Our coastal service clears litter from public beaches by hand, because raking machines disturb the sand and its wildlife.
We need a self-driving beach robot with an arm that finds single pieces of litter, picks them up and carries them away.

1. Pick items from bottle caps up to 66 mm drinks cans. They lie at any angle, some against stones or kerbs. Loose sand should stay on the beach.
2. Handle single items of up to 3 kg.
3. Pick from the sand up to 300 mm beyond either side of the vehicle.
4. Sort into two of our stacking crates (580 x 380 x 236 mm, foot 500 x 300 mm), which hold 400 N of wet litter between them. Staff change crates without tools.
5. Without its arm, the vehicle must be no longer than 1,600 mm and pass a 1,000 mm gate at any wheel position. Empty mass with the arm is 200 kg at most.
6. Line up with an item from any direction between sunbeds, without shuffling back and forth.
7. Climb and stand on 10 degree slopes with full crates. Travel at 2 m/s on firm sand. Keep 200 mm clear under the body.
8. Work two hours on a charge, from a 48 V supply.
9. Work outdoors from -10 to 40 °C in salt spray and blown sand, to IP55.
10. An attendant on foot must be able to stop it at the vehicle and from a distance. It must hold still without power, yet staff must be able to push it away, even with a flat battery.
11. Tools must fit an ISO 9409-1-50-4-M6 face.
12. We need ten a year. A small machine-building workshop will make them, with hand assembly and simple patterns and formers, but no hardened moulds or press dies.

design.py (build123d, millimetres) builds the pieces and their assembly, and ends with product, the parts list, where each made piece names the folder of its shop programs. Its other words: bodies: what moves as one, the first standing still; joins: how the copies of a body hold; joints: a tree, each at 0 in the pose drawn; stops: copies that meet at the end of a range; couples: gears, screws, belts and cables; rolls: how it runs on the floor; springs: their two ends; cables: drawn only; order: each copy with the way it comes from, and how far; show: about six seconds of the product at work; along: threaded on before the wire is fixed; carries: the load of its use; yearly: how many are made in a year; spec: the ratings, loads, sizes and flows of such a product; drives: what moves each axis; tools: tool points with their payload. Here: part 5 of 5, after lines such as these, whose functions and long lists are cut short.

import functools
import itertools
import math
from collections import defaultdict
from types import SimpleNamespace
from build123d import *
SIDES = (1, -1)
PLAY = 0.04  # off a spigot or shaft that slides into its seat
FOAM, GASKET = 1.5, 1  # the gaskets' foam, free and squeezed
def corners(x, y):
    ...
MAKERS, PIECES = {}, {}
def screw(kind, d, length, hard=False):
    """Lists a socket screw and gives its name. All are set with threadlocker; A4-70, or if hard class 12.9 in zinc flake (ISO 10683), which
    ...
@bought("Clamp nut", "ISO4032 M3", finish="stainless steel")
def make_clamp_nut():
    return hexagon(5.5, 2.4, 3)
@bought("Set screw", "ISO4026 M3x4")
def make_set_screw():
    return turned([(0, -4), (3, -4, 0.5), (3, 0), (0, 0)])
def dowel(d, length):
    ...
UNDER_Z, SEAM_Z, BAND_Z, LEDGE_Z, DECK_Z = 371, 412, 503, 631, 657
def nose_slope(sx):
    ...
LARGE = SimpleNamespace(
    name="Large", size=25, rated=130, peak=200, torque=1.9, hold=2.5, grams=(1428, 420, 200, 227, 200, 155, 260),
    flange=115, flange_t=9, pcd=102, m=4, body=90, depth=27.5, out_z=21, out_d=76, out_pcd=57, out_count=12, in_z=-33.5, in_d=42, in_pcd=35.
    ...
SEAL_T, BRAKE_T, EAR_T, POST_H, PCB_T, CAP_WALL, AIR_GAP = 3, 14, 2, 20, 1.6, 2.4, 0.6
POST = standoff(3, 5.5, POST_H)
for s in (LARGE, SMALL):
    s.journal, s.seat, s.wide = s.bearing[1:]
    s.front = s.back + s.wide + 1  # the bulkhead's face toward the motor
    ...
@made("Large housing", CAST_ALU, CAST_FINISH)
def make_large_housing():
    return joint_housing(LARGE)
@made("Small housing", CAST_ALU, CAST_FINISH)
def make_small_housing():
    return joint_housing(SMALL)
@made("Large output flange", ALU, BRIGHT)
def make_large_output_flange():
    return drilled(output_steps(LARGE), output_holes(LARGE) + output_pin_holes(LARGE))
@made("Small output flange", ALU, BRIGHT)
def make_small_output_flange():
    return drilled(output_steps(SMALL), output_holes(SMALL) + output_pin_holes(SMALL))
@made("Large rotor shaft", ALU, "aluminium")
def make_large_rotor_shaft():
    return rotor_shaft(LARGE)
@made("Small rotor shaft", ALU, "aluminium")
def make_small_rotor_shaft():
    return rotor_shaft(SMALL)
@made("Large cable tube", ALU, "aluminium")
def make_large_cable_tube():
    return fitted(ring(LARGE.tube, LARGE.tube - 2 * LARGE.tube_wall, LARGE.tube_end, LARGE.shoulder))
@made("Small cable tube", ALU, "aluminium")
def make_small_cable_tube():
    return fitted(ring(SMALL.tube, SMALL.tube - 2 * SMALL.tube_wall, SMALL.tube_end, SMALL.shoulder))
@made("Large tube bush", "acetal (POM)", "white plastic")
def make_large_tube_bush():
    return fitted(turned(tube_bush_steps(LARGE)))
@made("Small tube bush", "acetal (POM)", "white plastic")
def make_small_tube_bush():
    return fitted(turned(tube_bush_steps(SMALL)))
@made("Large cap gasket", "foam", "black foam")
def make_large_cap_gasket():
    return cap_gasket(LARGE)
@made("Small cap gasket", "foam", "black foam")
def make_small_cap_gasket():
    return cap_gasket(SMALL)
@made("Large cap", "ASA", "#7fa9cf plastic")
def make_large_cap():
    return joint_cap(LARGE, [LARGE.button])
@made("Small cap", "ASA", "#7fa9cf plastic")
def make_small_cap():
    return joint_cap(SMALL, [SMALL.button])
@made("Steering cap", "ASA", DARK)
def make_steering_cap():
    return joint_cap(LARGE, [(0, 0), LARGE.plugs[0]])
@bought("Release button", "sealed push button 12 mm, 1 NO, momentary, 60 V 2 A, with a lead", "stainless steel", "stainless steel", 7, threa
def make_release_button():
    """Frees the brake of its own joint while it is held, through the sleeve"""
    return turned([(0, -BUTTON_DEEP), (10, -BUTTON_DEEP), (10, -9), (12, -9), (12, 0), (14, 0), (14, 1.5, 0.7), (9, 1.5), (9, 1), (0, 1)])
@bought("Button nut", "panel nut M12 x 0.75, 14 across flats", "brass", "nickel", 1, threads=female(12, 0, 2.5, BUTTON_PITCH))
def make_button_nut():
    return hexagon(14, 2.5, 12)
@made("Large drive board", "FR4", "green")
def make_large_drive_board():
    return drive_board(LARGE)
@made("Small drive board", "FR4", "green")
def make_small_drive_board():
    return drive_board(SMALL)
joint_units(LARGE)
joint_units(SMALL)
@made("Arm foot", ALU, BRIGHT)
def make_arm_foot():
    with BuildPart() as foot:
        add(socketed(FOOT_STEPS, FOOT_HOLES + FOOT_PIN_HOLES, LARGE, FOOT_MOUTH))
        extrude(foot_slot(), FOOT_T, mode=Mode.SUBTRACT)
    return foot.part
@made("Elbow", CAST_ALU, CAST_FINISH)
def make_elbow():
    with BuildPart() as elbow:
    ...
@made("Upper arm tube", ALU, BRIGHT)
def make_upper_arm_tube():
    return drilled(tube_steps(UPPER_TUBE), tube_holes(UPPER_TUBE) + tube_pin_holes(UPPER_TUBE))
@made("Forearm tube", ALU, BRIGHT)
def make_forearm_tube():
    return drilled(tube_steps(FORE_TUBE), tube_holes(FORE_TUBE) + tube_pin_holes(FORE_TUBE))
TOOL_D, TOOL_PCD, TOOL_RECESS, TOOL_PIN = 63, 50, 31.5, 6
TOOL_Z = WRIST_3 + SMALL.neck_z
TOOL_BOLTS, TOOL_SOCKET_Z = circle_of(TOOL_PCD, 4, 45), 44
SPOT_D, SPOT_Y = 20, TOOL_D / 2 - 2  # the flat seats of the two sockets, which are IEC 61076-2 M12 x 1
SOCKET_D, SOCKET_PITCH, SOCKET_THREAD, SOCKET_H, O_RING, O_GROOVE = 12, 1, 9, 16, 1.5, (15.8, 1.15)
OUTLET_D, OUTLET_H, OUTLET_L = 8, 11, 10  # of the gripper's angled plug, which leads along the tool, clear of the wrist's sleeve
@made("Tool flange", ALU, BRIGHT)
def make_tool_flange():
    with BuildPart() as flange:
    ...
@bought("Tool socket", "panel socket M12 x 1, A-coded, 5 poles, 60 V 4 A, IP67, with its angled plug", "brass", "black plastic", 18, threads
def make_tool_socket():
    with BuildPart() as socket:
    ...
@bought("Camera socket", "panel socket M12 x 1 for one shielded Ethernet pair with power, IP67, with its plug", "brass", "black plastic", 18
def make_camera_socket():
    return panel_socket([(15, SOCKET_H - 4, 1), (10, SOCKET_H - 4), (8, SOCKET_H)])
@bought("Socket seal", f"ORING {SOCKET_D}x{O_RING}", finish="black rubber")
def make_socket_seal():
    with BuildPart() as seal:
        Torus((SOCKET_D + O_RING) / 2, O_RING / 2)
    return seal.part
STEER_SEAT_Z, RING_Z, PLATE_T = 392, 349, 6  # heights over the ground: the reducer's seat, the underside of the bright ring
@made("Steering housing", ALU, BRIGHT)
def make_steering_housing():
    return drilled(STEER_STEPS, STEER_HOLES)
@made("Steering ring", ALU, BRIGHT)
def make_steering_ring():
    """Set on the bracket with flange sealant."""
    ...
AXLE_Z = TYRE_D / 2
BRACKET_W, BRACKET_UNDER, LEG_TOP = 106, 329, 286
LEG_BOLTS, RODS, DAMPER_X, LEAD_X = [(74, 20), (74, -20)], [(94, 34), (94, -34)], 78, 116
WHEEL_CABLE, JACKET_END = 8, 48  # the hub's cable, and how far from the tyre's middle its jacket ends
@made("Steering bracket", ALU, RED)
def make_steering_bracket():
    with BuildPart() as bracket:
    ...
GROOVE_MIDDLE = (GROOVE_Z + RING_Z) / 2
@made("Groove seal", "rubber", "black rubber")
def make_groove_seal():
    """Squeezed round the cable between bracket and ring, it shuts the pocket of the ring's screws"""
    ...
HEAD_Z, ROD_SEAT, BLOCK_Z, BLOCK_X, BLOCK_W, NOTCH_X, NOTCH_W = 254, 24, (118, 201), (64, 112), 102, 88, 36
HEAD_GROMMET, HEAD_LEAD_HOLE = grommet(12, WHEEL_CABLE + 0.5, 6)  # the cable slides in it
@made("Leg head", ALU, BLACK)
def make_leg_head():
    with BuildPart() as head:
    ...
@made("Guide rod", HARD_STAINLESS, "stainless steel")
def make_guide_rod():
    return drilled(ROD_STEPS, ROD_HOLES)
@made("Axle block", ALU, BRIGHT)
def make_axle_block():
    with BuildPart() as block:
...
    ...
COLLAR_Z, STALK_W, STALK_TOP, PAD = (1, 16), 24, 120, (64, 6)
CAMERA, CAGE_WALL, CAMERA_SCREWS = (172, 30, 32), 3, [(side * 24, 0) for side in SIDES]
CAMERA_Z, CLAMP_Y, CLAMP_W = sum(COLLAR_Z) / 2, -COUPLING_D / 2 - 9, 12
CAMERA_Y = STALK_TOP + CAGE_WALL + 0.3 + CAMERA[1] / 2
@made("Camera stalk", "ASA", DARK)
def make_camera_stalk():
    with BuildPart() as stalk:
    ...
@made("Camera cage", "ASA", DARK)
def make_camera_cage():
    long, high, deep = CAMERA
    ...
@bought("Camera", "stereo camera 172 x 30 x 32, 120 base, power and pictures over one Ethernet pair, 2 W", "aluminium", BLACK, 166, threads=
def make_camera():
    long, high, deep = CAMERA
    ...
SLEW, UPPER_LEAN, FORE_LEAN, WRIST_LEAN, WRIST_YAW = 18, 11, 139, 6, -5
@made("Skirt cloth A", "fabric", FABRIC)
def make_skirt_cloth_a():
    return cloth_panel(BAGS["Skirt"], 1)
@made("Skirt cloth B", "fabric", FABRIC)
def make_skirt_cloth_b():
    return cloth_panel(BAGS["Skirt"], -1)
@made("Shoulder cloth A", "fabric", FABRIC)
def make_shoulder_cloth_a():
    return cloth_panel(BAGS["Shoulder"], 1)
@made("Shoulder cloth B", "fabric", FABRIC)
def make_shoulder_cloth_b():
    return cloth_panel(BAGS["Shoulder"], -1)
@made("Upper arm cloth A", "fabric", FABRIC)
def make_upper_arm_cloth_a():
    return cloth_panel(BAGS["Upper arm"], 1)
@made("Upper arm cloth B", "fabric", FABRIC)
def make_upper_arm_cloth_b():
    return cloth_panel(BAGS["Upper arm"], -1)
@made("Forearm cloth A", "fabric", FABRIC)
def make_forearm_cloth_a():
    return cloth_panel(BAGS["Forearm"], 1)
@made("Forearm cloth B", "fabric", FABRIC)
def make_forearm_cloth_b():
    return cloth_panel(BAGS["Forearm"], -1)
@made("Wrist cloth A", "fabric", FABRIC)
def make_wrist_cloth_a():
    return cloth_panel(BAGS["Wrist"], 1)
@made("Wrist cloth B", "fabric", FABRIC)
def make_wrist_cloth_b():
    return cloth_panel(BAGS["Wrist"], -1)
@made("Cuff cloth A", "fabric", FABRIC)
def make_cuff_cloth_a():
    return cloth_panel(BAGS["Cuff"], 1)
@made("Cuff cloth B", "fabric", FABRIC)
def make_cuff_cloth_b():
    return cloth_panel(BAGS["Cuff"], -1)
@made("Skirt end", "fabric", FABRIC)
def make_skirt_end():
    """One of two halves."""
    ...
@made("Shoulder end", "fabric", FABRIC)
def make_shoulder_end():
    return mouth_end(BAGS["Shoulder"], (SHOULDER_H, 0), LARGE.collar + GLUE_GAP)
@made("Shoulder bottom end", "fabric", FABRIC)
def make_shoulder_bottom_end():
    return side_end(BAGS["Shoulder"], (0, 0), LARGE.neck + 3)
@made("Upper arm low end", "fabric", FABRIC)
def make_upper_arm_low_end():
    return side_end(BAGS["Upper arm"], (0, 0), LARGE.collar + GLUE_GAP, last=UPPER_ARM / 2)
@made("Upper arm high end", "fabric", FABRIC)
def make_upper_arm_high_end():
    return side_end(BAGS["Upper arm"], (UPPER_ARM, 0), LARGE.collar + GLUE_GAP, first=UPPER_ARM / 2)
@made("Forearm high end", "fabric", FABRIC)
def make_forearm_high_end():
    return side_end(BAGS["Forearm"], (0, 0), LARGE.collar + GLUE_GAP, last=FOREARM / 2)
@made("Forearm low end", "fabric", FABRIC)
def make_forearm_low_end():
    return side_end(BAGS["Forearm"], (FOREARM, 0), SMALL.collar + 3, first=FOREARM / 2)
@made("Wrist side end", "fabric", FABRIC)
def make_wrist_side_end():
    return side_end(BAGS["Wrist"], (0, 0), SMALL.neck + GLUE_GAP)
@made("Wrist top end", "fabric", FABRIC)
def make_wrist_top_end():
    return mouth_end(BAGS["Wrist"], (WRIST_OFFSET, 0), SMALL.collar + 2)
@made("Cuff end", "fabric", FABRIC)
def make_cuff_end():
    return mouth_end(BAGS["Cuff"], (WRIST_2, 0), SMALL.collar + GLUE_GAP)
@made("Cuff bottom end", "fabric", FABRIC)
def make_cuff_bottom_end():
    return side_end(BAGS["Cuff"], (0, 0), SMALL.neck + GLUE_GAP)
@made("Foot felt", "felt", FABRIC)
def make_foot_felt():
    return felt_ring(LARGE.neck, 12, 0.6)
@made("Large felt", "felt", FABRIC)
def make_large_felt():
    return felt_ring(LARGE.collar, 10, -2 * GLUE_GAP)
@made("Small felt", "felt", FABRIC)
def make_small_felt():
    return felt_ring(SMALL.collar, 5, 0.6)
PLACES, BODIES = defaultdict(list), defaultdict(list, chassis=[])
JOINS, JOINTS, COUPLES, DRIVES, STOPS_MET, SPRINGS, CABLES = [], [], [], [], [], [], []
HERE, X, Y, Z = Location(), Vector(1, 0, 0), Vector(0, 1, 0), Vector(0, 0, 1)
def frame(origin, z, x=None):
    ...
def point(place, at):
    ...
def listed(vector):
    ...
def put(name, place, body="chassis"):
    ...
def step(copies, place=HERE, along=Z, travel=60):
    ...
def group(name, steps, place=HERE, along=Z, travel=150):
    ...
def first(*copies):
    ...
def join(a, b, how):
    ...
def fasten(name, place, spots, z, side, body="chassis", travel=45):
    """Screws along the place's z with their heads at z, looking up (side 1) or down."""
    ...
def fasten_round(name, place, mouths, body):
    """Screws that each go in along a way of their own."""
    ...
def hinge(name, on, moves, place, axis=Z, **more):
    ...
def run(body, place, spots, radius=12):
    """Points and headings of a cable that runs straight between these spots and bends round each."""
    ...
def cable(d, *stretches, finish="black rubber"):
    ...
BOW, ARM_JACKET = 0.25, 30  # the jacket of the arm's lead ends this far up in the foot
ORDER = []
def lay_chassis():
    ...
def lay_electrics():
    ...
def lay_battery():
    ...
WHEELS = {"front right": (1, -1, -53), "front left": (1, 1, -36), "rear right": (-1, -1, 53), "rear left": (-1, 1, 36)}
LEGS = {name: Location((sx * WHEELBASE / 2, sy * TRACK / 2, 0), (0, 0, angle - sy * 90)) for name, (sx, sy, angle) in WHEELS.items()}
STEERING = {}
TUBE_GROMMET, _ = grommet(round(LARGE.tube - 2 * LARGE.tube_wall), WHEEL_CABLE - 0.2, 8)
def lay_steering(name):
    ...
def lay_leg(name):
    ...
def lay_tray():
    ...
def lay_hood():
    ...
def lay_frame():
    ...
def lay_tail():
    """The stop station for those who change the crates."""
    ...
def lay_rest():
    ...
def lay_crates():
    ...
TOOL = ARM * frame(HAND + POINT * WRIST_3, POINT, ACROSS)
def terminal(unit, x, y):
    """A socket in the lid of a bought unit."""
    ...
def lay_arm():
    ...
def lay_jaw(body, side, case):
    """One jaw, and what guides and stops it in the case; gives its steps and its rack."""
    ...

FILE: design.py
def lay_gripper():
    pin, coupling = put(dowel(6, 14), TOOL * Pos(0, TOOL_PCD / 2, -8), "hand"), put("Gripper coupling", TOOL, "hand")
    motor = [put("Gripper motor", TOOL, "hand"), put("Gripper motor shaft", TOOL, "pinion")]
    pinion, case = put("Pinion", TOOL, "pinion"), put("Jaw case", TOOL, "hand")
    (left, right), racks = zip(*[lay_jaw(body, side, case) for body, side in zip(("left jaw", "right jaw"), SIDES)])
    join(pin, "Tool flange-1", "press")
    barrel, bush = put("Gripper body", TOOL, "hand"), put(LEAD_GROMMET, TOOL * frame((0, (PLAY - GRIPPER_D) / 2, GRIPPER_LEAD), -Y), "hand")
    join(bush, barrel, "press")
    steps = [first(barrel), step(bush, TOOL, -Y, 15), step(motor, TOOL, -Z, 80), fasten(screw("Cap", 3, 10), TOOL, MOTOR_SCREWS, GRIPPER_END, 1, "hand"), step(put("Pinion key", TOOL, "pinion"), TOOL, X, 6),
             step(pinion, TOOL), step(put("Set screw", TOOL * frame((PINION_KEYWAY[0] + PINION_KEY_H + 4, 0, SET_Z), X), "pinion"), TOOL, X, 10),
             *group("jaws", [first(case), *left, *right], TOOL, Z, 40), fasten(screw("Cap", 3, 12), TOOL, CASE_SCREWS, MOTOR_FACE, -1, "hand", 60)]
    hinge("pinion", "hand", "pinion", TOOL)
    per_degree = -math.radians(PITCH_R)
    COUPLES.extend([{"follows": "pinion", "drive": "left jaw", "ratio": 1 / per_degree, "between": [pinion, racks[0]]}, {"follows": "right jaw", "drive": "pinion", "ratio": per_degree, "between": [racks[1], pinion]}])
    DRIVES.append({"joint": "left jaw", "by": motor, "rated": 110, "peak": 185, "speed": 75, "brake": True})
    stalk, clamp = put("Camera stalk", TOOL, "hand"), TOOL * frame((0, CLAMP_Y, CAMERA_Z), X, Z)
    join(stalk, coupling, "clamp")
    camera = [first(stalk), step(put("Camera cage", TOOL, "hand"), TOOL, Y), step(put("Camera", TOOL, "hand"), TOOL),
              fasten(screw("Button", 4, 14), TOOL * frame((0, 0, CAMERA_Z), Y, X), CAMERA_SCREWS, STALK_TOP - PAD[1], -1, "hand", 20)]
    ORDER.extend([step(pin, TOOL), step(coupling, TOOL), fasten(screw("Cap", 6, 16), TOOL, TOOL_BOLTS, COUPLING_T - COUPLING_SINK, 1, "hand"), *group("camera", camera, TOOL, Z, 60),
                  fasten(screw("Cap", 3, 16), clamp, [(0, 0)], CLAMP_W / 2, 1, "hand"), fasten("Clamp nut", clamp, [(0, 0)], -CLAMP_W / 2, -1, "hand"), *group("gripper", steps, TOOL, Z, 40),
                  *fasten_round(screw("Button", 3, 10), TOOL, [(h.at, h.along) for h in round_gripper(COUPLING_D, 3, 5)], "hand")])


def copies(name):
    return [place * MAKERS[name]() for place in PLACES[name]]


lay_chassis()
for corner in WHEELS:
    lay_steering(corner)
lay_electrics()
lay_tray()
lay_battery()
TYRES = [lay_leg(corner) for corner in WHEELS]
lay_hood()
lay_frame()
lay_tail()
lay_rest()
lay_arm()
lay_gripper()
lay_crates()


# ---------------------------------------------------------------- wiring
# Contacts are crimped and threaded through their ways before the plugs' housings are clicked on. The leads of what sits on the hood have plugs within reach of a hatch.
# For service the five deck plugs are unscrewed, the top frame lifts off with arm and mast, and then rails and hood.
LOOM_Z, SIDE_Y = 535, 228  # the looms run at this height, and along the flanks outside the posts
FORK_H = 60  # over a wheel board, where the grey cable's cores part
AFT = [(230, -22), (-235, -22)]  # the way to the tail, beside the arm controller


def plug(name):
    x, y = POWER_PLUGS[name]
    return Vector(POWER_AT[0] + x, POWER_AT[1] + y, FLOOR_Z + POST_H + PCB_T)


def overhead(start, end, via=(), z=LOOM_Z):
    """Up from one socket, across, and down to another."""
    return [start, *(Vector(x, y, z) for x, y in ((start.X, start.Y), *via, (end.X, end.Y))), end]


def wire(d, spots, finish="black rubber"):
    cable(d, run("chassis", HERE, spots, 3 * d), finish=finish)


def from_behind(plane, deep, end, via=(), z=LOOM_Z, lead=22):
    """From the back of a part on the hood to a socket."""
    start = plane.origin - plane.z_dir * deep
    return [start, start - plane.z_dir * lead, *(Vector(x, y, z) for x, y in (*via, (end.X, end.Y))), end]


def wire_corner(name):
    sx, sy, _ = WHEELS[name]
    j, leg, s = STEERING[name], LEGS[name], LARGE
    board = {use: Vector(sx * DRIVER_AT[0][0] + x, sy * DRIVER_AT[0][1] + y, FLOOR_Z + WHEEL_POST_H + PCB_T) for use, (x, y) in WHEEL_PLUGS.items()}
    flank = [(290, sy * SIDE_Y), (-275, sy * SIDE_Y)] if sx < 0 else []
    wire(6, overhead(plug(name + " steering"), point(j.place, (*s.plugs[0], s.plug_z)), flank, LOOM_Z + 10))
    wire(7, overhead(plug(name + " wheel"), board["supply"], flank, LOOM_Z - 12))
    wire(4, overhead(plug(name + " signal"), board["signal"], flank, LOOM_Z - 24))
    above, bend, groove = point(j.place, (0, 0, s.back)), 3 * WHEEL_CABLE, GROOVE_MIDDLE
    fork = board["V"] + Z * FORK_H
    cable(WHEEL_CABLE, run(name + " axle", leg, [(JACKET_END, 0, AXLE_Z), (LEAD_X, 0, AXLE_Z), (LEAD_X, 0, AXLE_Z + bend + 2)], bend),
          run(name + " leg", leg, [(LEAD_X, 0, HEAD_Z - 5), (LEAD_X, 0, LEG_TOP + 16), (80, 0, groove), (0, 0, groove), (0, 0, STEER_SEAT_Z)], bend),
          run("chassis", HERE, overhead(above, fork, z=LOOM_Z + 22), bend), finish="grey rubber")
    wire(3, [fork, board["V"]], "orange rubber")
    for use, d, finish in (("U", 3, "orange rubber"), ("W", 3, "orange rubber"), ("brake", 1.5, "red rubber"), ("Hall sensors", 2.5, "black rubber")):
        wire(d, overhead(fork, board[use], z=fork.Z - 20), finish)


def wire_supply():
    x, y = LEAD_HOLES[0]
    studs = [Vector(*at, FLOOR_Z + 60) for at in STUDS]
    for side, pole, finish in zip(SIDES, ("plus", "minus"), ("red rubber", "black rubber")):
        start = Vector(BATTERY_PLUG) + Z * side * 4.2
        wire(8, [start, (x, start.Y, start.Z), *overhead(Vector(x, y - side * 4.2, start.Z), plug("battery " + pole))], finish)
    for a, b in ((plug("to contactors"), studs[0]), (studs[1], studs[2]), (studs[3], plug("from contactors"))):
        wire(8, overhead(a, b, z=LOOM_Z - 20), "red rubber")
    wire(7, overhead(plug("arm"), terminal("Arm controller", 180, 0), z=590))
    wire(7, overhead(plug("chopper"), terminal("Brake chopper", 45, 41), AFT, LOOM_Z + 12))
    wire(7, from_behind(service_spot(-1), 24, plug("charger"), AFT[::-1], LOOM_Z - 20, 30))
    wire(4, from_behind(service_spot(0), 24, plug("release"), AFT[::-1], LOOM_Z - 34, 30))
    wire(4, overhead(plug("converter"), terminal("Converter", 55, 27), z=LOOM_Z - 35))
    wire(4, overhead(plug("release pack"), terminal("Release pack", 45, 0), [(215, -110)], 570))
    wire(4, overhead(plug("CAN"), terminal("Computer", 80, 52), z=LOOM_Z - 25))
    wire(4, overhead(terminal("Converter", -55, 27), terminal("Computer", 80, -52)))
    wire(4, overhead(terminal("Computer", 40, 52), terminal("Arm controller", -70, -30), z=590))
    wire(4, overhead(terminal("Computer", -80, 52), terminal("Router", 0, -30)))
    for sx, end in zip(SIDES, ("front", "rear")):
        slope = nose_slope(sx)
        wire(4, from_behind(slope.shift_origin(slope.from_local_coords((0, LOCK_AT, 0))), 24 - HATCH_T - HATCH_GASKET, plug(end + " key"), AFT[::-1] if sx < 0 else [], LOOM_Z - 10))


def wire_stops():
    """Each button and each contactor has a lead of four cores of its own."""
    ports = (terminal("Safety controller", 20 * k - 40, y) for y in (-30, 30) for k in range(5))
    for sy in SIDES:
        wire(4, from_behind(stop_spot(sy), 23, next(ports), [(300, sy * 130), *AFT], lead=10))
    for k, (x, y) in enumerate(CONTACTORS):
        wire(4, overhead(Vector(x - 12, y, FLOOR_Z + 52), next(ports), AFT, LOOM_Z - 30 - 5 * k))
    wire(4, overhead(plug("safety"), next(ports), AFT, LOOM_Z - 5))
    wire(4, from_behind(service_spot(1), 24, next(ports)))
    wire(4, overhead(Vector(*STATION, DECK_Z + GASKET), next(ports), z=600))
    wire(4, overhead(terminal("Converter", -35, 27), next(ports), AFT[1:], LOOM_Z - 42))
    wire(4, overhead(terminal("Computer", 0, 52), next(ports), AFT[1:], LOOM_Z + 5))
    wire(4, overhead(terminal("Arm controller", -180, 40), next(ports), z=585))
    wire(5, overhead(terminal("Radio stop", 0, 0), terminal("Safety controller", -40, 0), z=LOOM_Z - 30))  # six cores: its supply and both channels
    under, over = deck_ends("tail stop")
    low, inside, level = (DECK_Z + FRAME_Z) / 2, REAR_X + 55, FRAME_Z + BAR / 2 - TAIL_DROP  # under the mast's bar, then along the rear bar
    wire(4, overhead(under, terminal("Safety controller", 50, 0), z=LOOM_Z - 15))
    wire(4, [over, over - X * 25, (-410, 210, low), (inside, 210, low), (inside, 0, level), (REAR_X + BAR / 2, 0, level)])


def wire_lights():
    for k, (sx, sy) in enumerate(corners(1, 1)):
        via = [(sx * 500, sy * 190), (sx * 300, sy * 130), *([(sx * 230, -45)] if sy > 0 else [])]
        wire(3, from_behind(strip_spot(sx, sy), 0, terminal("Computer", 20 * k - 60, -52), via, 500))
    for k, (x, y) in enumerate(LEAD_HOLES[1:]):
        lamp = lamp_spot(math.copysign(1, y)).origin
        wire(2.5, [lamp, (x, lamp.Y, lamp.Z - 2), *overhead(Vector(x, y, lamp.Z - 2), terminal("Computer", 20 * k + 20, -52), [(520, y), (230, -55)], 495)])


def deck_ends(name):
    """Where a lead leaves its coupler: under the deck, and from the plug on top."""
    _, y, side = COUPLERS[name]
    return Vector(COUPLER_X, y, DECK_Z - 24), Vector(COUPLER_X + side * PLUG_L, y, DECK_Z + PLUG_Z)


def wire_arm():
    under, over = deck_ends("arm")
    low = (DECK_Z + FRAME_Z) / 2  # between deck and frame
    wire(6, overhead(under + X * 3, terminal("Arm controller", -150, 0), z=590))
    wire(3, overhead(under - Y * 4, terminal("Computer", 60, 52), z=605), "blue rubber")
    wire(3, from_behind(service_spot(0), 24, under - X * 4, [(-420, 40)], 560, 14), "yellow rubber")
    wire(ARM_LEAD, [over, over + X * 25, (over.X + 90, over.Y, low), (MIDDLE_X + 40, over.Y, low), (ARM_X, 0, low), (ARM_X, 0, ARM_Z + ARM_JACKET)])


def wire_mast():
    front, low = MAST_X + BAR / 2 + 6, TOP_Z + 19
    unit, lidar = Vector(MAST_X + BAR / 2 + OUTRIGGER_L + SHELF_X, 0, OUTRIGGER_Z - 23), Vector(MAST_X - LIDAR_D / 2, 0, MAST_TOP + MOUNT_H + 7)
    rises = {"inertial unit": [(front + 30, 14, low), (front, 11, low), (front, 11, 1015), (unit.X - 75, 11, 1015), (unit.X - 55, 11, unit.Z), (unit.X - 28.5, 11, unit.Z)],
             "lidar": [(front + 30, -14, low), (front, -11, low), (front, -11, 995), (front - 2, -21, 1020), (MAST_X, -21, 1060), (MAST_X, -21, 1150), (lidar.X - 28, -12, 1200), lidar - X * 28, lidar],
             "aerial": [(AERIAL_X, -60, DECK_Z + PLUG_Z), (AERIAL_X, 0, DECK_Z + PLUG_Z), (AERIAL_X, 0, CRATE_Z - 12)]}
    ports = {"inertial unit": (terminal("Computer", -60, 52), 575), "lidar": (terminal("Computer", -40, 52), LOOM_Z + 25), "aerial": (terminal("Router", 0, 30), 575)}
    for name, rise in rises.items():
        (under, over), (port, z), d = deck_ends(name), ports[name], 3 if name == "aerial" else 4
        wire(d, overhead(under, port, [(under.X + 20, port.Y)] * (name == "inertial unit"), z))
        wire(d, [over, over - X * 25, *rise])
    top = OUTRIGGER_Z + 20
    wire(2.5, [(unit.X - 24, 24, top), (unit.X - 24, 44, top), (unit.X - 10, 44, unit.Z), (unit.X - 10, 20.5, unit.Z)])


def wire_tool():
    z, y, rear = TOOL_SOCKET_Z - TOOL_Z, SPOT_Y + SOCKET_H, CAMERA_Z - CAMERA[2] / 2
    r, turn = TOOL_D / 2 + 9, z - 14  # the camera's lead takes one turn round the wrist
    cable(4, run("hand", TOOL, [(0, y, z), (0, y + 17, z), (-r, y + 9, turn), (-r, 15, turn)], 13), run("hand", TOOL, [(-r, 10, turn), (-r, -r, turn), (r, -r, turn), (r, 17, turn), (r - 18, 35, turn)], r),
          run("hand", TOOL, [(r - 22, 39, turn), (-8, 65, turn - 3), (-56, 100, z - 24), (-56, CAMERA_Y, z - 12), (-56, CAMERA_Y, rear)], 20))
    outlet, loop = -SPOT_Y - OUTLET_H, -y - 19  # the gripper's lead hangs in a loop under the camera's clamp, ahead of the wrist's sleeve
    cable(4, run("hand", TOOL, [(0, outlet, z + OUTLET_L), (0, outlet, z + OUTLET_L + 9), (0, loop, COLLAR_Z[0] + 3), (0, loop, GRIPPER_LEAD), (0, -20, GRIPPER_LEAD)], 14))


for corner in WHEELS:
    wire_corner(corner)
wire_supply()
wire_stops()
wire_lights()
wire_arm()
wire_mast()
wire_tool()


def pose(slew, upper, fore, wrist, yaw=0, roll=0):
    """Joint values for these leans of the links."""
    return {"J1": slew - SLEW, "J2": upper - UPPER_LEAN, "J3": fore - upper - FORE_LEAN + UPPER_LEAN, "J4": wrist - fore - WRIST_LEAN + FORE_LEAN, "J5": yaw - WRIST_YAW, "J6": roll}


SHOW = [{"move": {name + " steering": -angle for name, (_, _, angle) in WHEELS.items()}, "seconds": 0.6},
        {"move": {"roll": 400, **pose(-68, 55, 110, 60), "left jaw": STROKE - JAW_OPEN}, "seconds": 1.1},
        {"move": pose(-68, 95, 160, 90, 0, 30), "seconds": 0.9},
        {"move": {"left jaw": 2}, "seconds": 0.4},
        {"move": pose(-68, 40, 85, 70), "seconds": 0.9},
        {"move": pose(-100, 5, 70, 70, -12), "seconds": 0.7},
        {"move": pose(-168, 5, 70, 70, -12, -20), "seconds": 0.9},
        {"move": {"left jaw": STROKE - JAW_OPEN}, "seconds": 0.5}]

if __name__ == "__main__":
    assembly = Compound(children=[
        *copies("Chassis plate"),  # Chassis plate
        *copies("Chassis beam"),  # Chassis beam
        *copies("Chassis post"),  # Chassis post
        *copies("Deck bearer"),  # Deck bearer
        *copies("Hood tab"),  # Hood tab
        *copies("Chassis rib"),  # Chassis rib
        *copies("Nose rib"),  # Nose rib
        *copies("Bay floor"),  # Bay floor
        *copies("Battery runner"),  # Battery runner
        *copies("Bay side"),  # Bay side
        *copies("Steering housing"),  # Steering housing
        *copies("Bearing 6805 inner ring"),  # Bearing 6805 inner ring
        *copies("Bearing 6805 outer ring"),  # Bearing 6805 outer ring
        *copies("Large stator"),  # Large stator
        *copies("Large windings"),  # Large windings
        *copies("Large reducer housing"),  # Large reducer housing
        *copies("Large reducer output"),  # Large reducer output
        *copies("Large wave generator"),  # Large wave generator
        *copies("Large rotor shaft"),  # Large rotor shaft
        *copies("Large rotor"),  # Large rotor
        *copies("Large seal"),  # Large seal
        *copies("Steering ring"),  # Steering ring
        *copies("Large cable tube"),  # Large cable tube
        *copies("Large brake"),  # Large brake
        *copies("Large brake disc"),  # Large brake disc
        *copies("Large motor encoder ring"),  # Large motor encoder ring
        *copies("Large output encoder ring"),  # Large output encoder ring
        *copies("Large drive board"),  # Large drive board
        *copies("Large tube bush"),  # Large tube bush
        *copies("Large cap gasket"),  # Large cap gasket
        *copies("Cap screw M3x10"),  # Cap screw M3x10
        *copies("Hard cap screw M4x16"),  # Hard cap screw M4x16
        *copies("Hard cap screw M4x12"),  # Hard cap screw M4x12
        *copies("Standoff M3x20x6"),  # Standoff M3x20x6
        *copies("Set screw"),  # Set screw
        *copies("Standoff M3x30x6"),  # Standoff M3x30x6
        *copies("Steering cap"),  # Steering cap
        *copies("Button screw M3x8"),  # Button screw M3x8
        *copies("Grommet 15"),  # Grommet 15
        *copies("Cap screw M6x14"),  # Cap screw M6x14
        *copies("Grommet 24"),  # Grommet 24
        *copies("Grommet 8"),  # Grommet 8
        *copies("Arm controller"),  # Arm controller
        *copies("Cap screw M4x8"),  # Cap screw M4x8
        *copies("Computer"),  # Computer
        *copies("Converter"),  # Converter
        *copies("Router"),  # Router
        *copies("Safety controller"),  # Safety controller
        *copies("Brake chopper"),  # Brake chopper
        *copies("Radio stop"),  # Radio stop
        *copies("Release pack"),  # Release pack
        *copies("Gap pad"),  # Gap pad
        *copies("Contactor"),  # Contactor
        *copies("Stud boot"),  # Stud boot
        *copies("Drain plug"),  # Drain plug
        *copies("Standoff M3x20x5"),  # Standoff M3x20x5
        *copies("Power board"),  # Power board
        *copies("Button screw M3x6"),  # Button screw M3x6
        *copies("Standoff M3x8x5"),  # Standoff M3x8x5
        *copies("Wheel drive board"),  # Wheel drive board
        *copies("Under tray"),  # Under tray
        *copies("Standoff M5x38x6"),  # Standoff M5x38x6
        *copies("Button screw M5x12"),  # Button screw M5x12
        *copies("Nose lamp"),  # Nose lamp
        *copies("Battery"),  # Battery
        *copies("Battery door"),  # Battery door
        *copies("Door gasket"),  # Door gasket
        *copies("Leg head"),  # Leg head
        *copies("Leg foot"),  # Leg foot
        *copies("Axle block"),  # Axle block
        *copies("Guide rod"),  # Guide rod
        *copies("Guide bush"),  # Guide bush
        *copies("Rod wiper"),  # Rod wiper
        *copies("Leg spring"),  # Leg spring
        *copies("Damper body"),  # Damper body
        *copies("Damper rod"),  # Damper rod
        *copies("Bump buffer"),  # Bump buffer
        *copies("Grommet 12"),  # Grommet 12
        *copies("Steering bracket"),  # Steering bracket
        *copies("Groove seal"),  # Groove seal
        *copies("Axle"),  # Axle
        *copies("Axle key"),  # Axle key
        *copies("Axle circlip"),  # Axle circlip
        *copies("Bearing 6005 inner ring"),  # Bearing 6005 inner ring
        *copies("Bearing 6005 outer ring"),  # Bearing 6005 outer ring
        *copies("Bearing 6002 inner ring"),  # Bearing 6002 inner ring
        *copies("Bearing 6002 outer ring"),  # Bearing 6002 outer ring
        *copies("Bearing 6804 inner ring"),  # Bearing 6804 inner ring
        *copies("Bearing 6804 outer ring"),  # Bearing 6804 outer ring
        *copies("Hub cover"),  # Hub cover
        *copies("Hub shell"),  # Hub shell
        *copies("Tyre"),  # Tyre
        *copies("Hub stator"),  # Hub stator
        *copies("Hub windings"),  # Hub windings
        *copies("Wheel brake"),  # Wheel brake
        *copies("Wheel brake disc"),  # Wheel brake disc
        *copies("Rotor bell"),  # Rotor bell
        *copies("Hub magnet ring"),  # Hub magnet ring
        *copies("Sun gear"),  # Sun gear
        *copies("Planet carrier"),  # Planet carrier
        *copies("Ring gear"),  # Ring gear
        *copies("Hub seal"),  # Hub seal
        *copies("Grommet 11"),  # Grommet 11
        *copies("Cap screw M4x10"),  # Cap screw M4x10
        *copies("Brake hub"),  # Brake hub
        *copies("Button screw M4x22"),  # Button screw M4x22
        *copies("Stator key"),  # Stator key
        *copies("Button screw M4x20"),  # Button screw M4x20
        *copies("Button screw M5x16"),  # Button screw M5x16
        *copies("Hub cap"),  # Hub cap
        *copies("Button screw M8x20"),  # Button screw M8x20
        *copies("Cap screw M5x20"),  # Cap screw M5x20
        *copies("Cap screw M10x30"),  # Cap screw M10x30
        *copies("Button screw M8x25"),  # Button screw M8x25
        *copies("Leg shield"),  # Leg shield
        *copies("Button screw M4x8"),  # Button screw M4x8
        *copies("Cap screw M6x25"),  # Cap screw M6x25
        *copies("Cap screw M6x30"),  # Cap screw M6x30
        *copies("Leg cover"),  # Leg cover
        *copies("Button screw M4x16"),  # Button screw M4x16
        *copies("Hood"),  # Hood
        *copies("Stop disc"),  # Stop disc
        *copies("Stop button"),  # Stop button
        *copies("Panel nut"),  # Panel nut
        *copies("Reset button"),  # Reset button
        *copies("Release switch"),  # Release switch
        *copies("Charging socket"),  # Charging socket
        *copies("Arm socket"),  # Arm socket
        *copies("Sensor socket"),  # Sensor socket
        *copies("Aerial socket"),  # Aerial socket
        *copies("Light strip"),  # Light strip
        *copies("Reflector"),  # Reflector
        *copies("Hatch nut"),  # Hatch nut
        *copies("Hood nut"),  # Hood nut
        *copies("Stop station"),  # Stop station
        *copies("Station gasket"),  # Station gasket
        *copies("Station button"),  # Station button
        *copies("Button screw M4x10"),  # Button screw M4x10
        *copies("Hood seal"),  # Hood seal
        *copies("Deck gasket"),  # Deck gasket
        *copies("Deck spacer"),  # Deck spacer
        *copies("Button screw M5x10"),  # Button screw M5x10
        *copies("Hatch"),  # Hatch
        *copies("Hatch gasket"),  # Hatch gasket
        *copies("Key switch"),  # Key switch
        *copies("Button screw M4x12"),  # Button screw M4x12
        *copies("Deck rail"),  # Deck rail
        *copies("Button screw M6x25"),  # Button screw M6x25
        *copies("Mast"),  # Mast
        *copies("Middle bar"),  # Middle bar
        *copies("Middle rail"),  # Middle rail
        *copies("Washer M8"),  # Washer M8
        *copies("Button screw M8x50"),  # Button screw M8x50
        *copies("Rear rail"),  # Rear rail
        *copies("Arm bar"),  # Arm bar
        *copies("Front rail"),  # Front rail
        *copies("Front bar"),  # Front bar
        *copies("Rear bar"),  # Rear bar
        *copies("Mast foot bar"),  # Mast foot bar
        *copies("End cap"),  # End cap
        *copies("Hammer nut"),  # Hammer nut
        *copies("Washer M6"),  # Washer M6
        *copies("Button screw M6x40"),  # Button screw M6x40
        *copies("Angle bracket"),  # Angle bracket
        *copies("Button screw M6x12"),  # Button screw M6x12
        *copies("Arm plate"),  # Arm plate
        *copies("Cap screw M6x16"),  # Cap screw M6x16
        *copies("Gland"),  # Gland
        *copies("Tail plate"),  # Tail plate
        *copies("Rest socket"),  # Rest socket
        *copies("Rest tube"),  # Rest tube
        *copies("Tube plug"),  # Tube plug
        *copies("Rest post"),  # Rest post
        *copies("Rest stub"),  # Rest stub
        *copies("Rest gusset"),  # Rest gusset
        *copies("Button screw M6x10"),  # Button screw M6x10
        *copies("Limiter"),  # Limiter
        *copies("Large housing"),  # Large housing
        *copies("Large output flange"),  # Large output flange
        *copies("Large cap"),  # Large cap
        *copies("Dowel 6x10"),  # Dowel 6x10
        *copies("Release button"),  # Release button
        *copies("Button nut"),  # Button nut
        *copies("Small housing"),  # Small housing
        *copies("Bearing 6802 inner ring"),  # Bearing 6802 inner ring
        *copies("Bearing 6802 outer ring"),  # Bearing 6802 outer ring
        *copies("Small stator"),  # Small stator
        *copies("Small windings"),  # Small windings
        *copies("Small reducer housing"),  # Small reducer housing
        *copies("Small reducer output"),  # Small reducer output
        *copies("Small wave generator"),  # Small wave generator
        *copies("Small rotor shaft"),  # Small rotor shaft
        *copies("Small rotor"),  # Small rotor
        *copies("Small seal"),  # Small seal
        *copies("Small output flange"),  # Small output flange
        *copies("Small cable tube"),  # Small cable tube
        *copies("Small brake"),  # Small brake
        *copies("Small brake disc"),  # Small brake disc
        *copies("Small motor encoder ring"),  # Small motor encoder ring
        *copies("Small output encoder ring"),  # Small output encoder ring
        *copies("Small drive board"),  # Small drive board
        *copies("Small tube bush"),  # Small tube bush
        *copies("Small cap gasket"),  # Small cap gasket
        *copies("Hard cap screw M3x12"),  # Hard cap screw M3x12
        *copies("Hard cap screw M3x8"),  # Hard cap screw M3x8
        *copies("Standoff M3x25x6"),  # Standoff M3x25x6
        *copies("Small cap"),  # Small cap
        *copies("Dowel 4x8"),  # Dowel 4x8
        *copies("Dowel 8x20"),  # Dowel 8x20
        *copies("Arm foot"),  # Arm foot
        *copies("Wrist side end"),  # Wrist side end
        *copies("Tool flange"),  # Tool flange
        *copies("Hard sunk screw M3x10"),  # Hard sunk screw M3x10
        *copies("Cuff bottom end"),  # Cuff bottom end
        *copies("Camera socket"),  # Camera socket
        *copies("Socket seal"),  # Socket seal
        *copies("Tool socket"),  # Tool socket
        *copies("Forearm tube"),  # Forearm tube
        *copies("Elbow"),  # Elbow
        *copies("Hard sunk screw M4x8"),  # Hard sunk screw M4x8
        *copies("Hard sunk screw M3x8"),  # Hard sunk screw M3x8
        *copies("Forearm low end"),  # Forearm low end
        *copies("Small felt"),  # Small felt
        *copies("Wrist top end"),  # Wrist top end
        *copies("Cuff end"),  # Cuff end
        *copies("Upper arm tube"),  # Upper arm tube
        *copies("Hard sunk screw M5x12"),  # Hard sunk screw M5x12
        *copies("Upper arm low end"),  # Upper arm low end
        *copies("Large felt"),  # Large felt
        *copies("Shoulder end"),  # Shoulder end
        *copies("Upper arm high end"),  # Upper arm high end
        *copies("Forearm high end"),  # Forearm high end
        *copies("Cap screw M8x20"),  # Cap screw M8x20
        *copies("Skirt end"),  # Skirt end
        *copies("Shoulder bottom end"),  # Shoulder bottom end
        *copies("Foot felt"),  # Foot felt
        *copies("Skirt cloth A"),  # Skirt cloth A
        *copies("Skirt cloth B"),  # Skirt cloth B
        *copies("Shoulder cloth A"),  # Shoulder cloth A
        *copies("Shoulder cloth B"),  # Shoulder cloth B
        *copies("Upper arm cloth A"),  # Upper arm cloth A
        *copies("Upper arm cloth B"),  # Upper arm cloth B
        *copies("Forearm cloth A"),  # Forearm cloth A
        *copies("Forearm cloth B"),  # Forearm cloth B
        *copies("Wrist cloth A"),  # Wrist cloth A
        *copies("Wrist cloth B"),  # Wrist cloth B
        *copies("Cuff cloth A"),  # Cuff cloth A
        *copies("Cuff cloth B"),  # Cuff cloth B
        *copies("Dowel 6x14"),  # Dowel 6x14
        *copies("Gripper coupling"),  # Gripper coupling
        *copies("Gripper motor"),  # Gripper motor
        *copies("Gripper motor shaft"),  # Gripper motor shaft
        *copies("Pinion"),  # Pinion
        *copies("Jaw case"),  # Jaw case
        *copies("Jaw carrier"),  # Jaw carrier
        *copies("Tine block"),  # Tine block
        *copies("Rack"),  # Rack
        *copies("Jaw rod"),  # Jaw rod
        *copies("Tine"),  # Tine
        *copies("Rack wiper"),  # Rack wiper
        *copies("Jaw rod wiper"),  # Jaw rod wiper
        *copies("Stop screw"),  # Stop screw
        *copies("Stop nut"),  # Stop nut
        *copies("Finger"),  # Finger
        *copies("Gripper body"),  # Gripper body
        *copies("Grommet 7"),  # Grommet 7
        *copies("Pinion key"),  # Pinion key
        *copies("Cap screw M3x12"),  # Cap screw M3x12
        *copies("Camera stalk"),  # Camera stalk
        *copies("Camera cage"),  # Camera cage
        *copies("Camera"),  # Camera
        *copies("Button screw M4x14"),  # Button screw M4x14
        *copies("Cap screw M3x16"),  # Cap screw M3x16
        *copies("Clamp nut"),  # Clamp nut
        *copies("Button screw M3x10"),  # Button screw M3x10
        *copies("Crate tray"),  # Crate tray
        *copies("Aerial"),  # Aerial
        *copies("Crate stop"),  # Crate stop
        *copies("Insert"),  # Insert
        *copies("Tray block"),  # Tray block
        *copies("Sunk screw M6x50"),  # Sunk screw M6x50
        *copies("Lidar mount"),  # Lidar mount
        *copies("Sensor shelf"),  # Sensor shelf
        *copies("Satellite antenna"),  # Satellite antenna
        *copies("Outrigger"),  # Outrigger
        *copies("Inertial unit"),  # Inertial unit
        *copies("Cap screw M8x25"),  # Cap screw M8x25
        *copies("Lidar"),  # Lidar
        *copies("Lidar window"),  # Lidar window
        *copies("Cap screw M4x12"),  # Cap screw M4x12
        *copies("Arm plug"),  # Arm plug
        *copies("Sensor plug"),  # Sensor plug
        *copies("Aerial plug"),  # Aerial plug
        *copies("Crate"),  # Crate
    ])

product = {
    "name": "Beach litter collecting mobile manipulator",
    "yearly": 10,
    "pieces": {name: PIECES[name] for name in PLACES},
    "bodies": dict(BODIES),
    "joins": JOINS,
    "joints": JOINTS,
    "couples": COUPLES,
    "stops": STOPS_MET,
    "springs": SPRINGS,
    "drives": DRIVES,
    "tools": [{"on": "Tine block-1", "at": listed(point(TOOL, (0, 0, BLOCK_END + TINE_OUT / 2))), "payload_kg": 3}],  # 5.4 kg at the flange, with the gripper
    "rolls": {"along": [1, 0, 0], "wheels": TYRES},
    # Rails
    #   48 V battery, 100 A fused in the pack: studs of the power board. Through a 5 A fuse and both key switches: converter, and the safety controller's relay contacts.
    #   48 V drive rail, held to 60 A by the drives, through both contactors in series. Each branch with its current, fuse and plug:
    #     four wheel boards 14 A, 20 A, XT60; four steering boards 8 A, 10 A, two pins a pole; arm controller 12 A, 20 A, XT60; brake chopper, 30 A, XT60.
    #   48 V hold line, 2 A, from the safety controller: wheel and steering brakes, the enable pin of each board's gate supply, and the drive rail's precharge.
    #   48 V release line, from the battery, the charging socket or the release pack, each through a diode, and through its own 3 A fuse to the release switch in the tail, past keys, contactors and controllers.
    #     Held one way, the switch frees wheel and steering brakes (1.5 A), so that the robot can be pushed; latched the other way, it feeds the button on each arm joint's cap,
    #     which frees that one brake while it is held. Diodes keep it off the hold line, so no bridge can switch. With a flat battery the release pack serves for an hour.
    #     It charges from the battery through a diode and a resistor, and feeds nothing but this line.
    #   Arm bus from its controller through the arm's deck plug, 12 A at most, with that controller's own hold line: 1.5 mm2 a pole as far as J3, then 0.75 mm2 for the wrist's 5 A.
    #   24 V from the converter, 8 A: safety controller and through it the radio stop, computer, and from its ports router, lidar, inertial unit, light strips and nose lamps.
    #   Charging socket, 12 A from a charger on land that ends at 54.75 V: to the battery through a 15 A fuse.
    # Drivers and inputs
    #   Hub motors (15 A a phase, 36 A for seconds, on screw terminals), their Hall sensors and brakes: a wheel board each; grey cable through the steering shaft, leg and axle.
    #   Steering and J1 to J6: motor (orange cores; large 11 A a phase, 16 A peak, on two pins), brake (red lead) and both encoder rings on the joint's own board.
    #     48 V, hold, release and CAN come by a black cable to each steering board, which has a link in place of the release button, and by the loose cores to J1 to J6.
    #   Gripper motor with its driver, encoder and brake: the tool socket, fed from the board of J6.
    #   Camera: the camera socket, and from there one Ethernet pair (blue), plugged through each joint's board and the arm's deck plug, to the computer.
    #   Lidar, inertial unit and aerial: a deck plug each, and from there the computer and the router.
    #   Four stop buttons and the radio stop, two channels each, and the reset button: the safety controller. A stop makes computer and arm controller brake at once; a second later
    #   both contactors and the hold line drop, so that no bridge can switch and all brakes close, as they do when the supply fails. The motors can't feed the hold line.
    #   Only the reset button starts it again, and only if both mirror contacts are shut: hold line first, contactors 0.2 s later.
    "cables": CABLES,
    "order": ORDER,
    "show": SHOW,
    "carries": [{"on": ["Crate-1", "Crate-2"], "newtons": 400}],  # two crates of wet litter
    "spec": {"grams": 156000, "volts": 48, "ip": 55, "use": "outdoor", "celsius": [-10, 40], "mates": [["Tool flange-1", "PCD 50"]]},
}
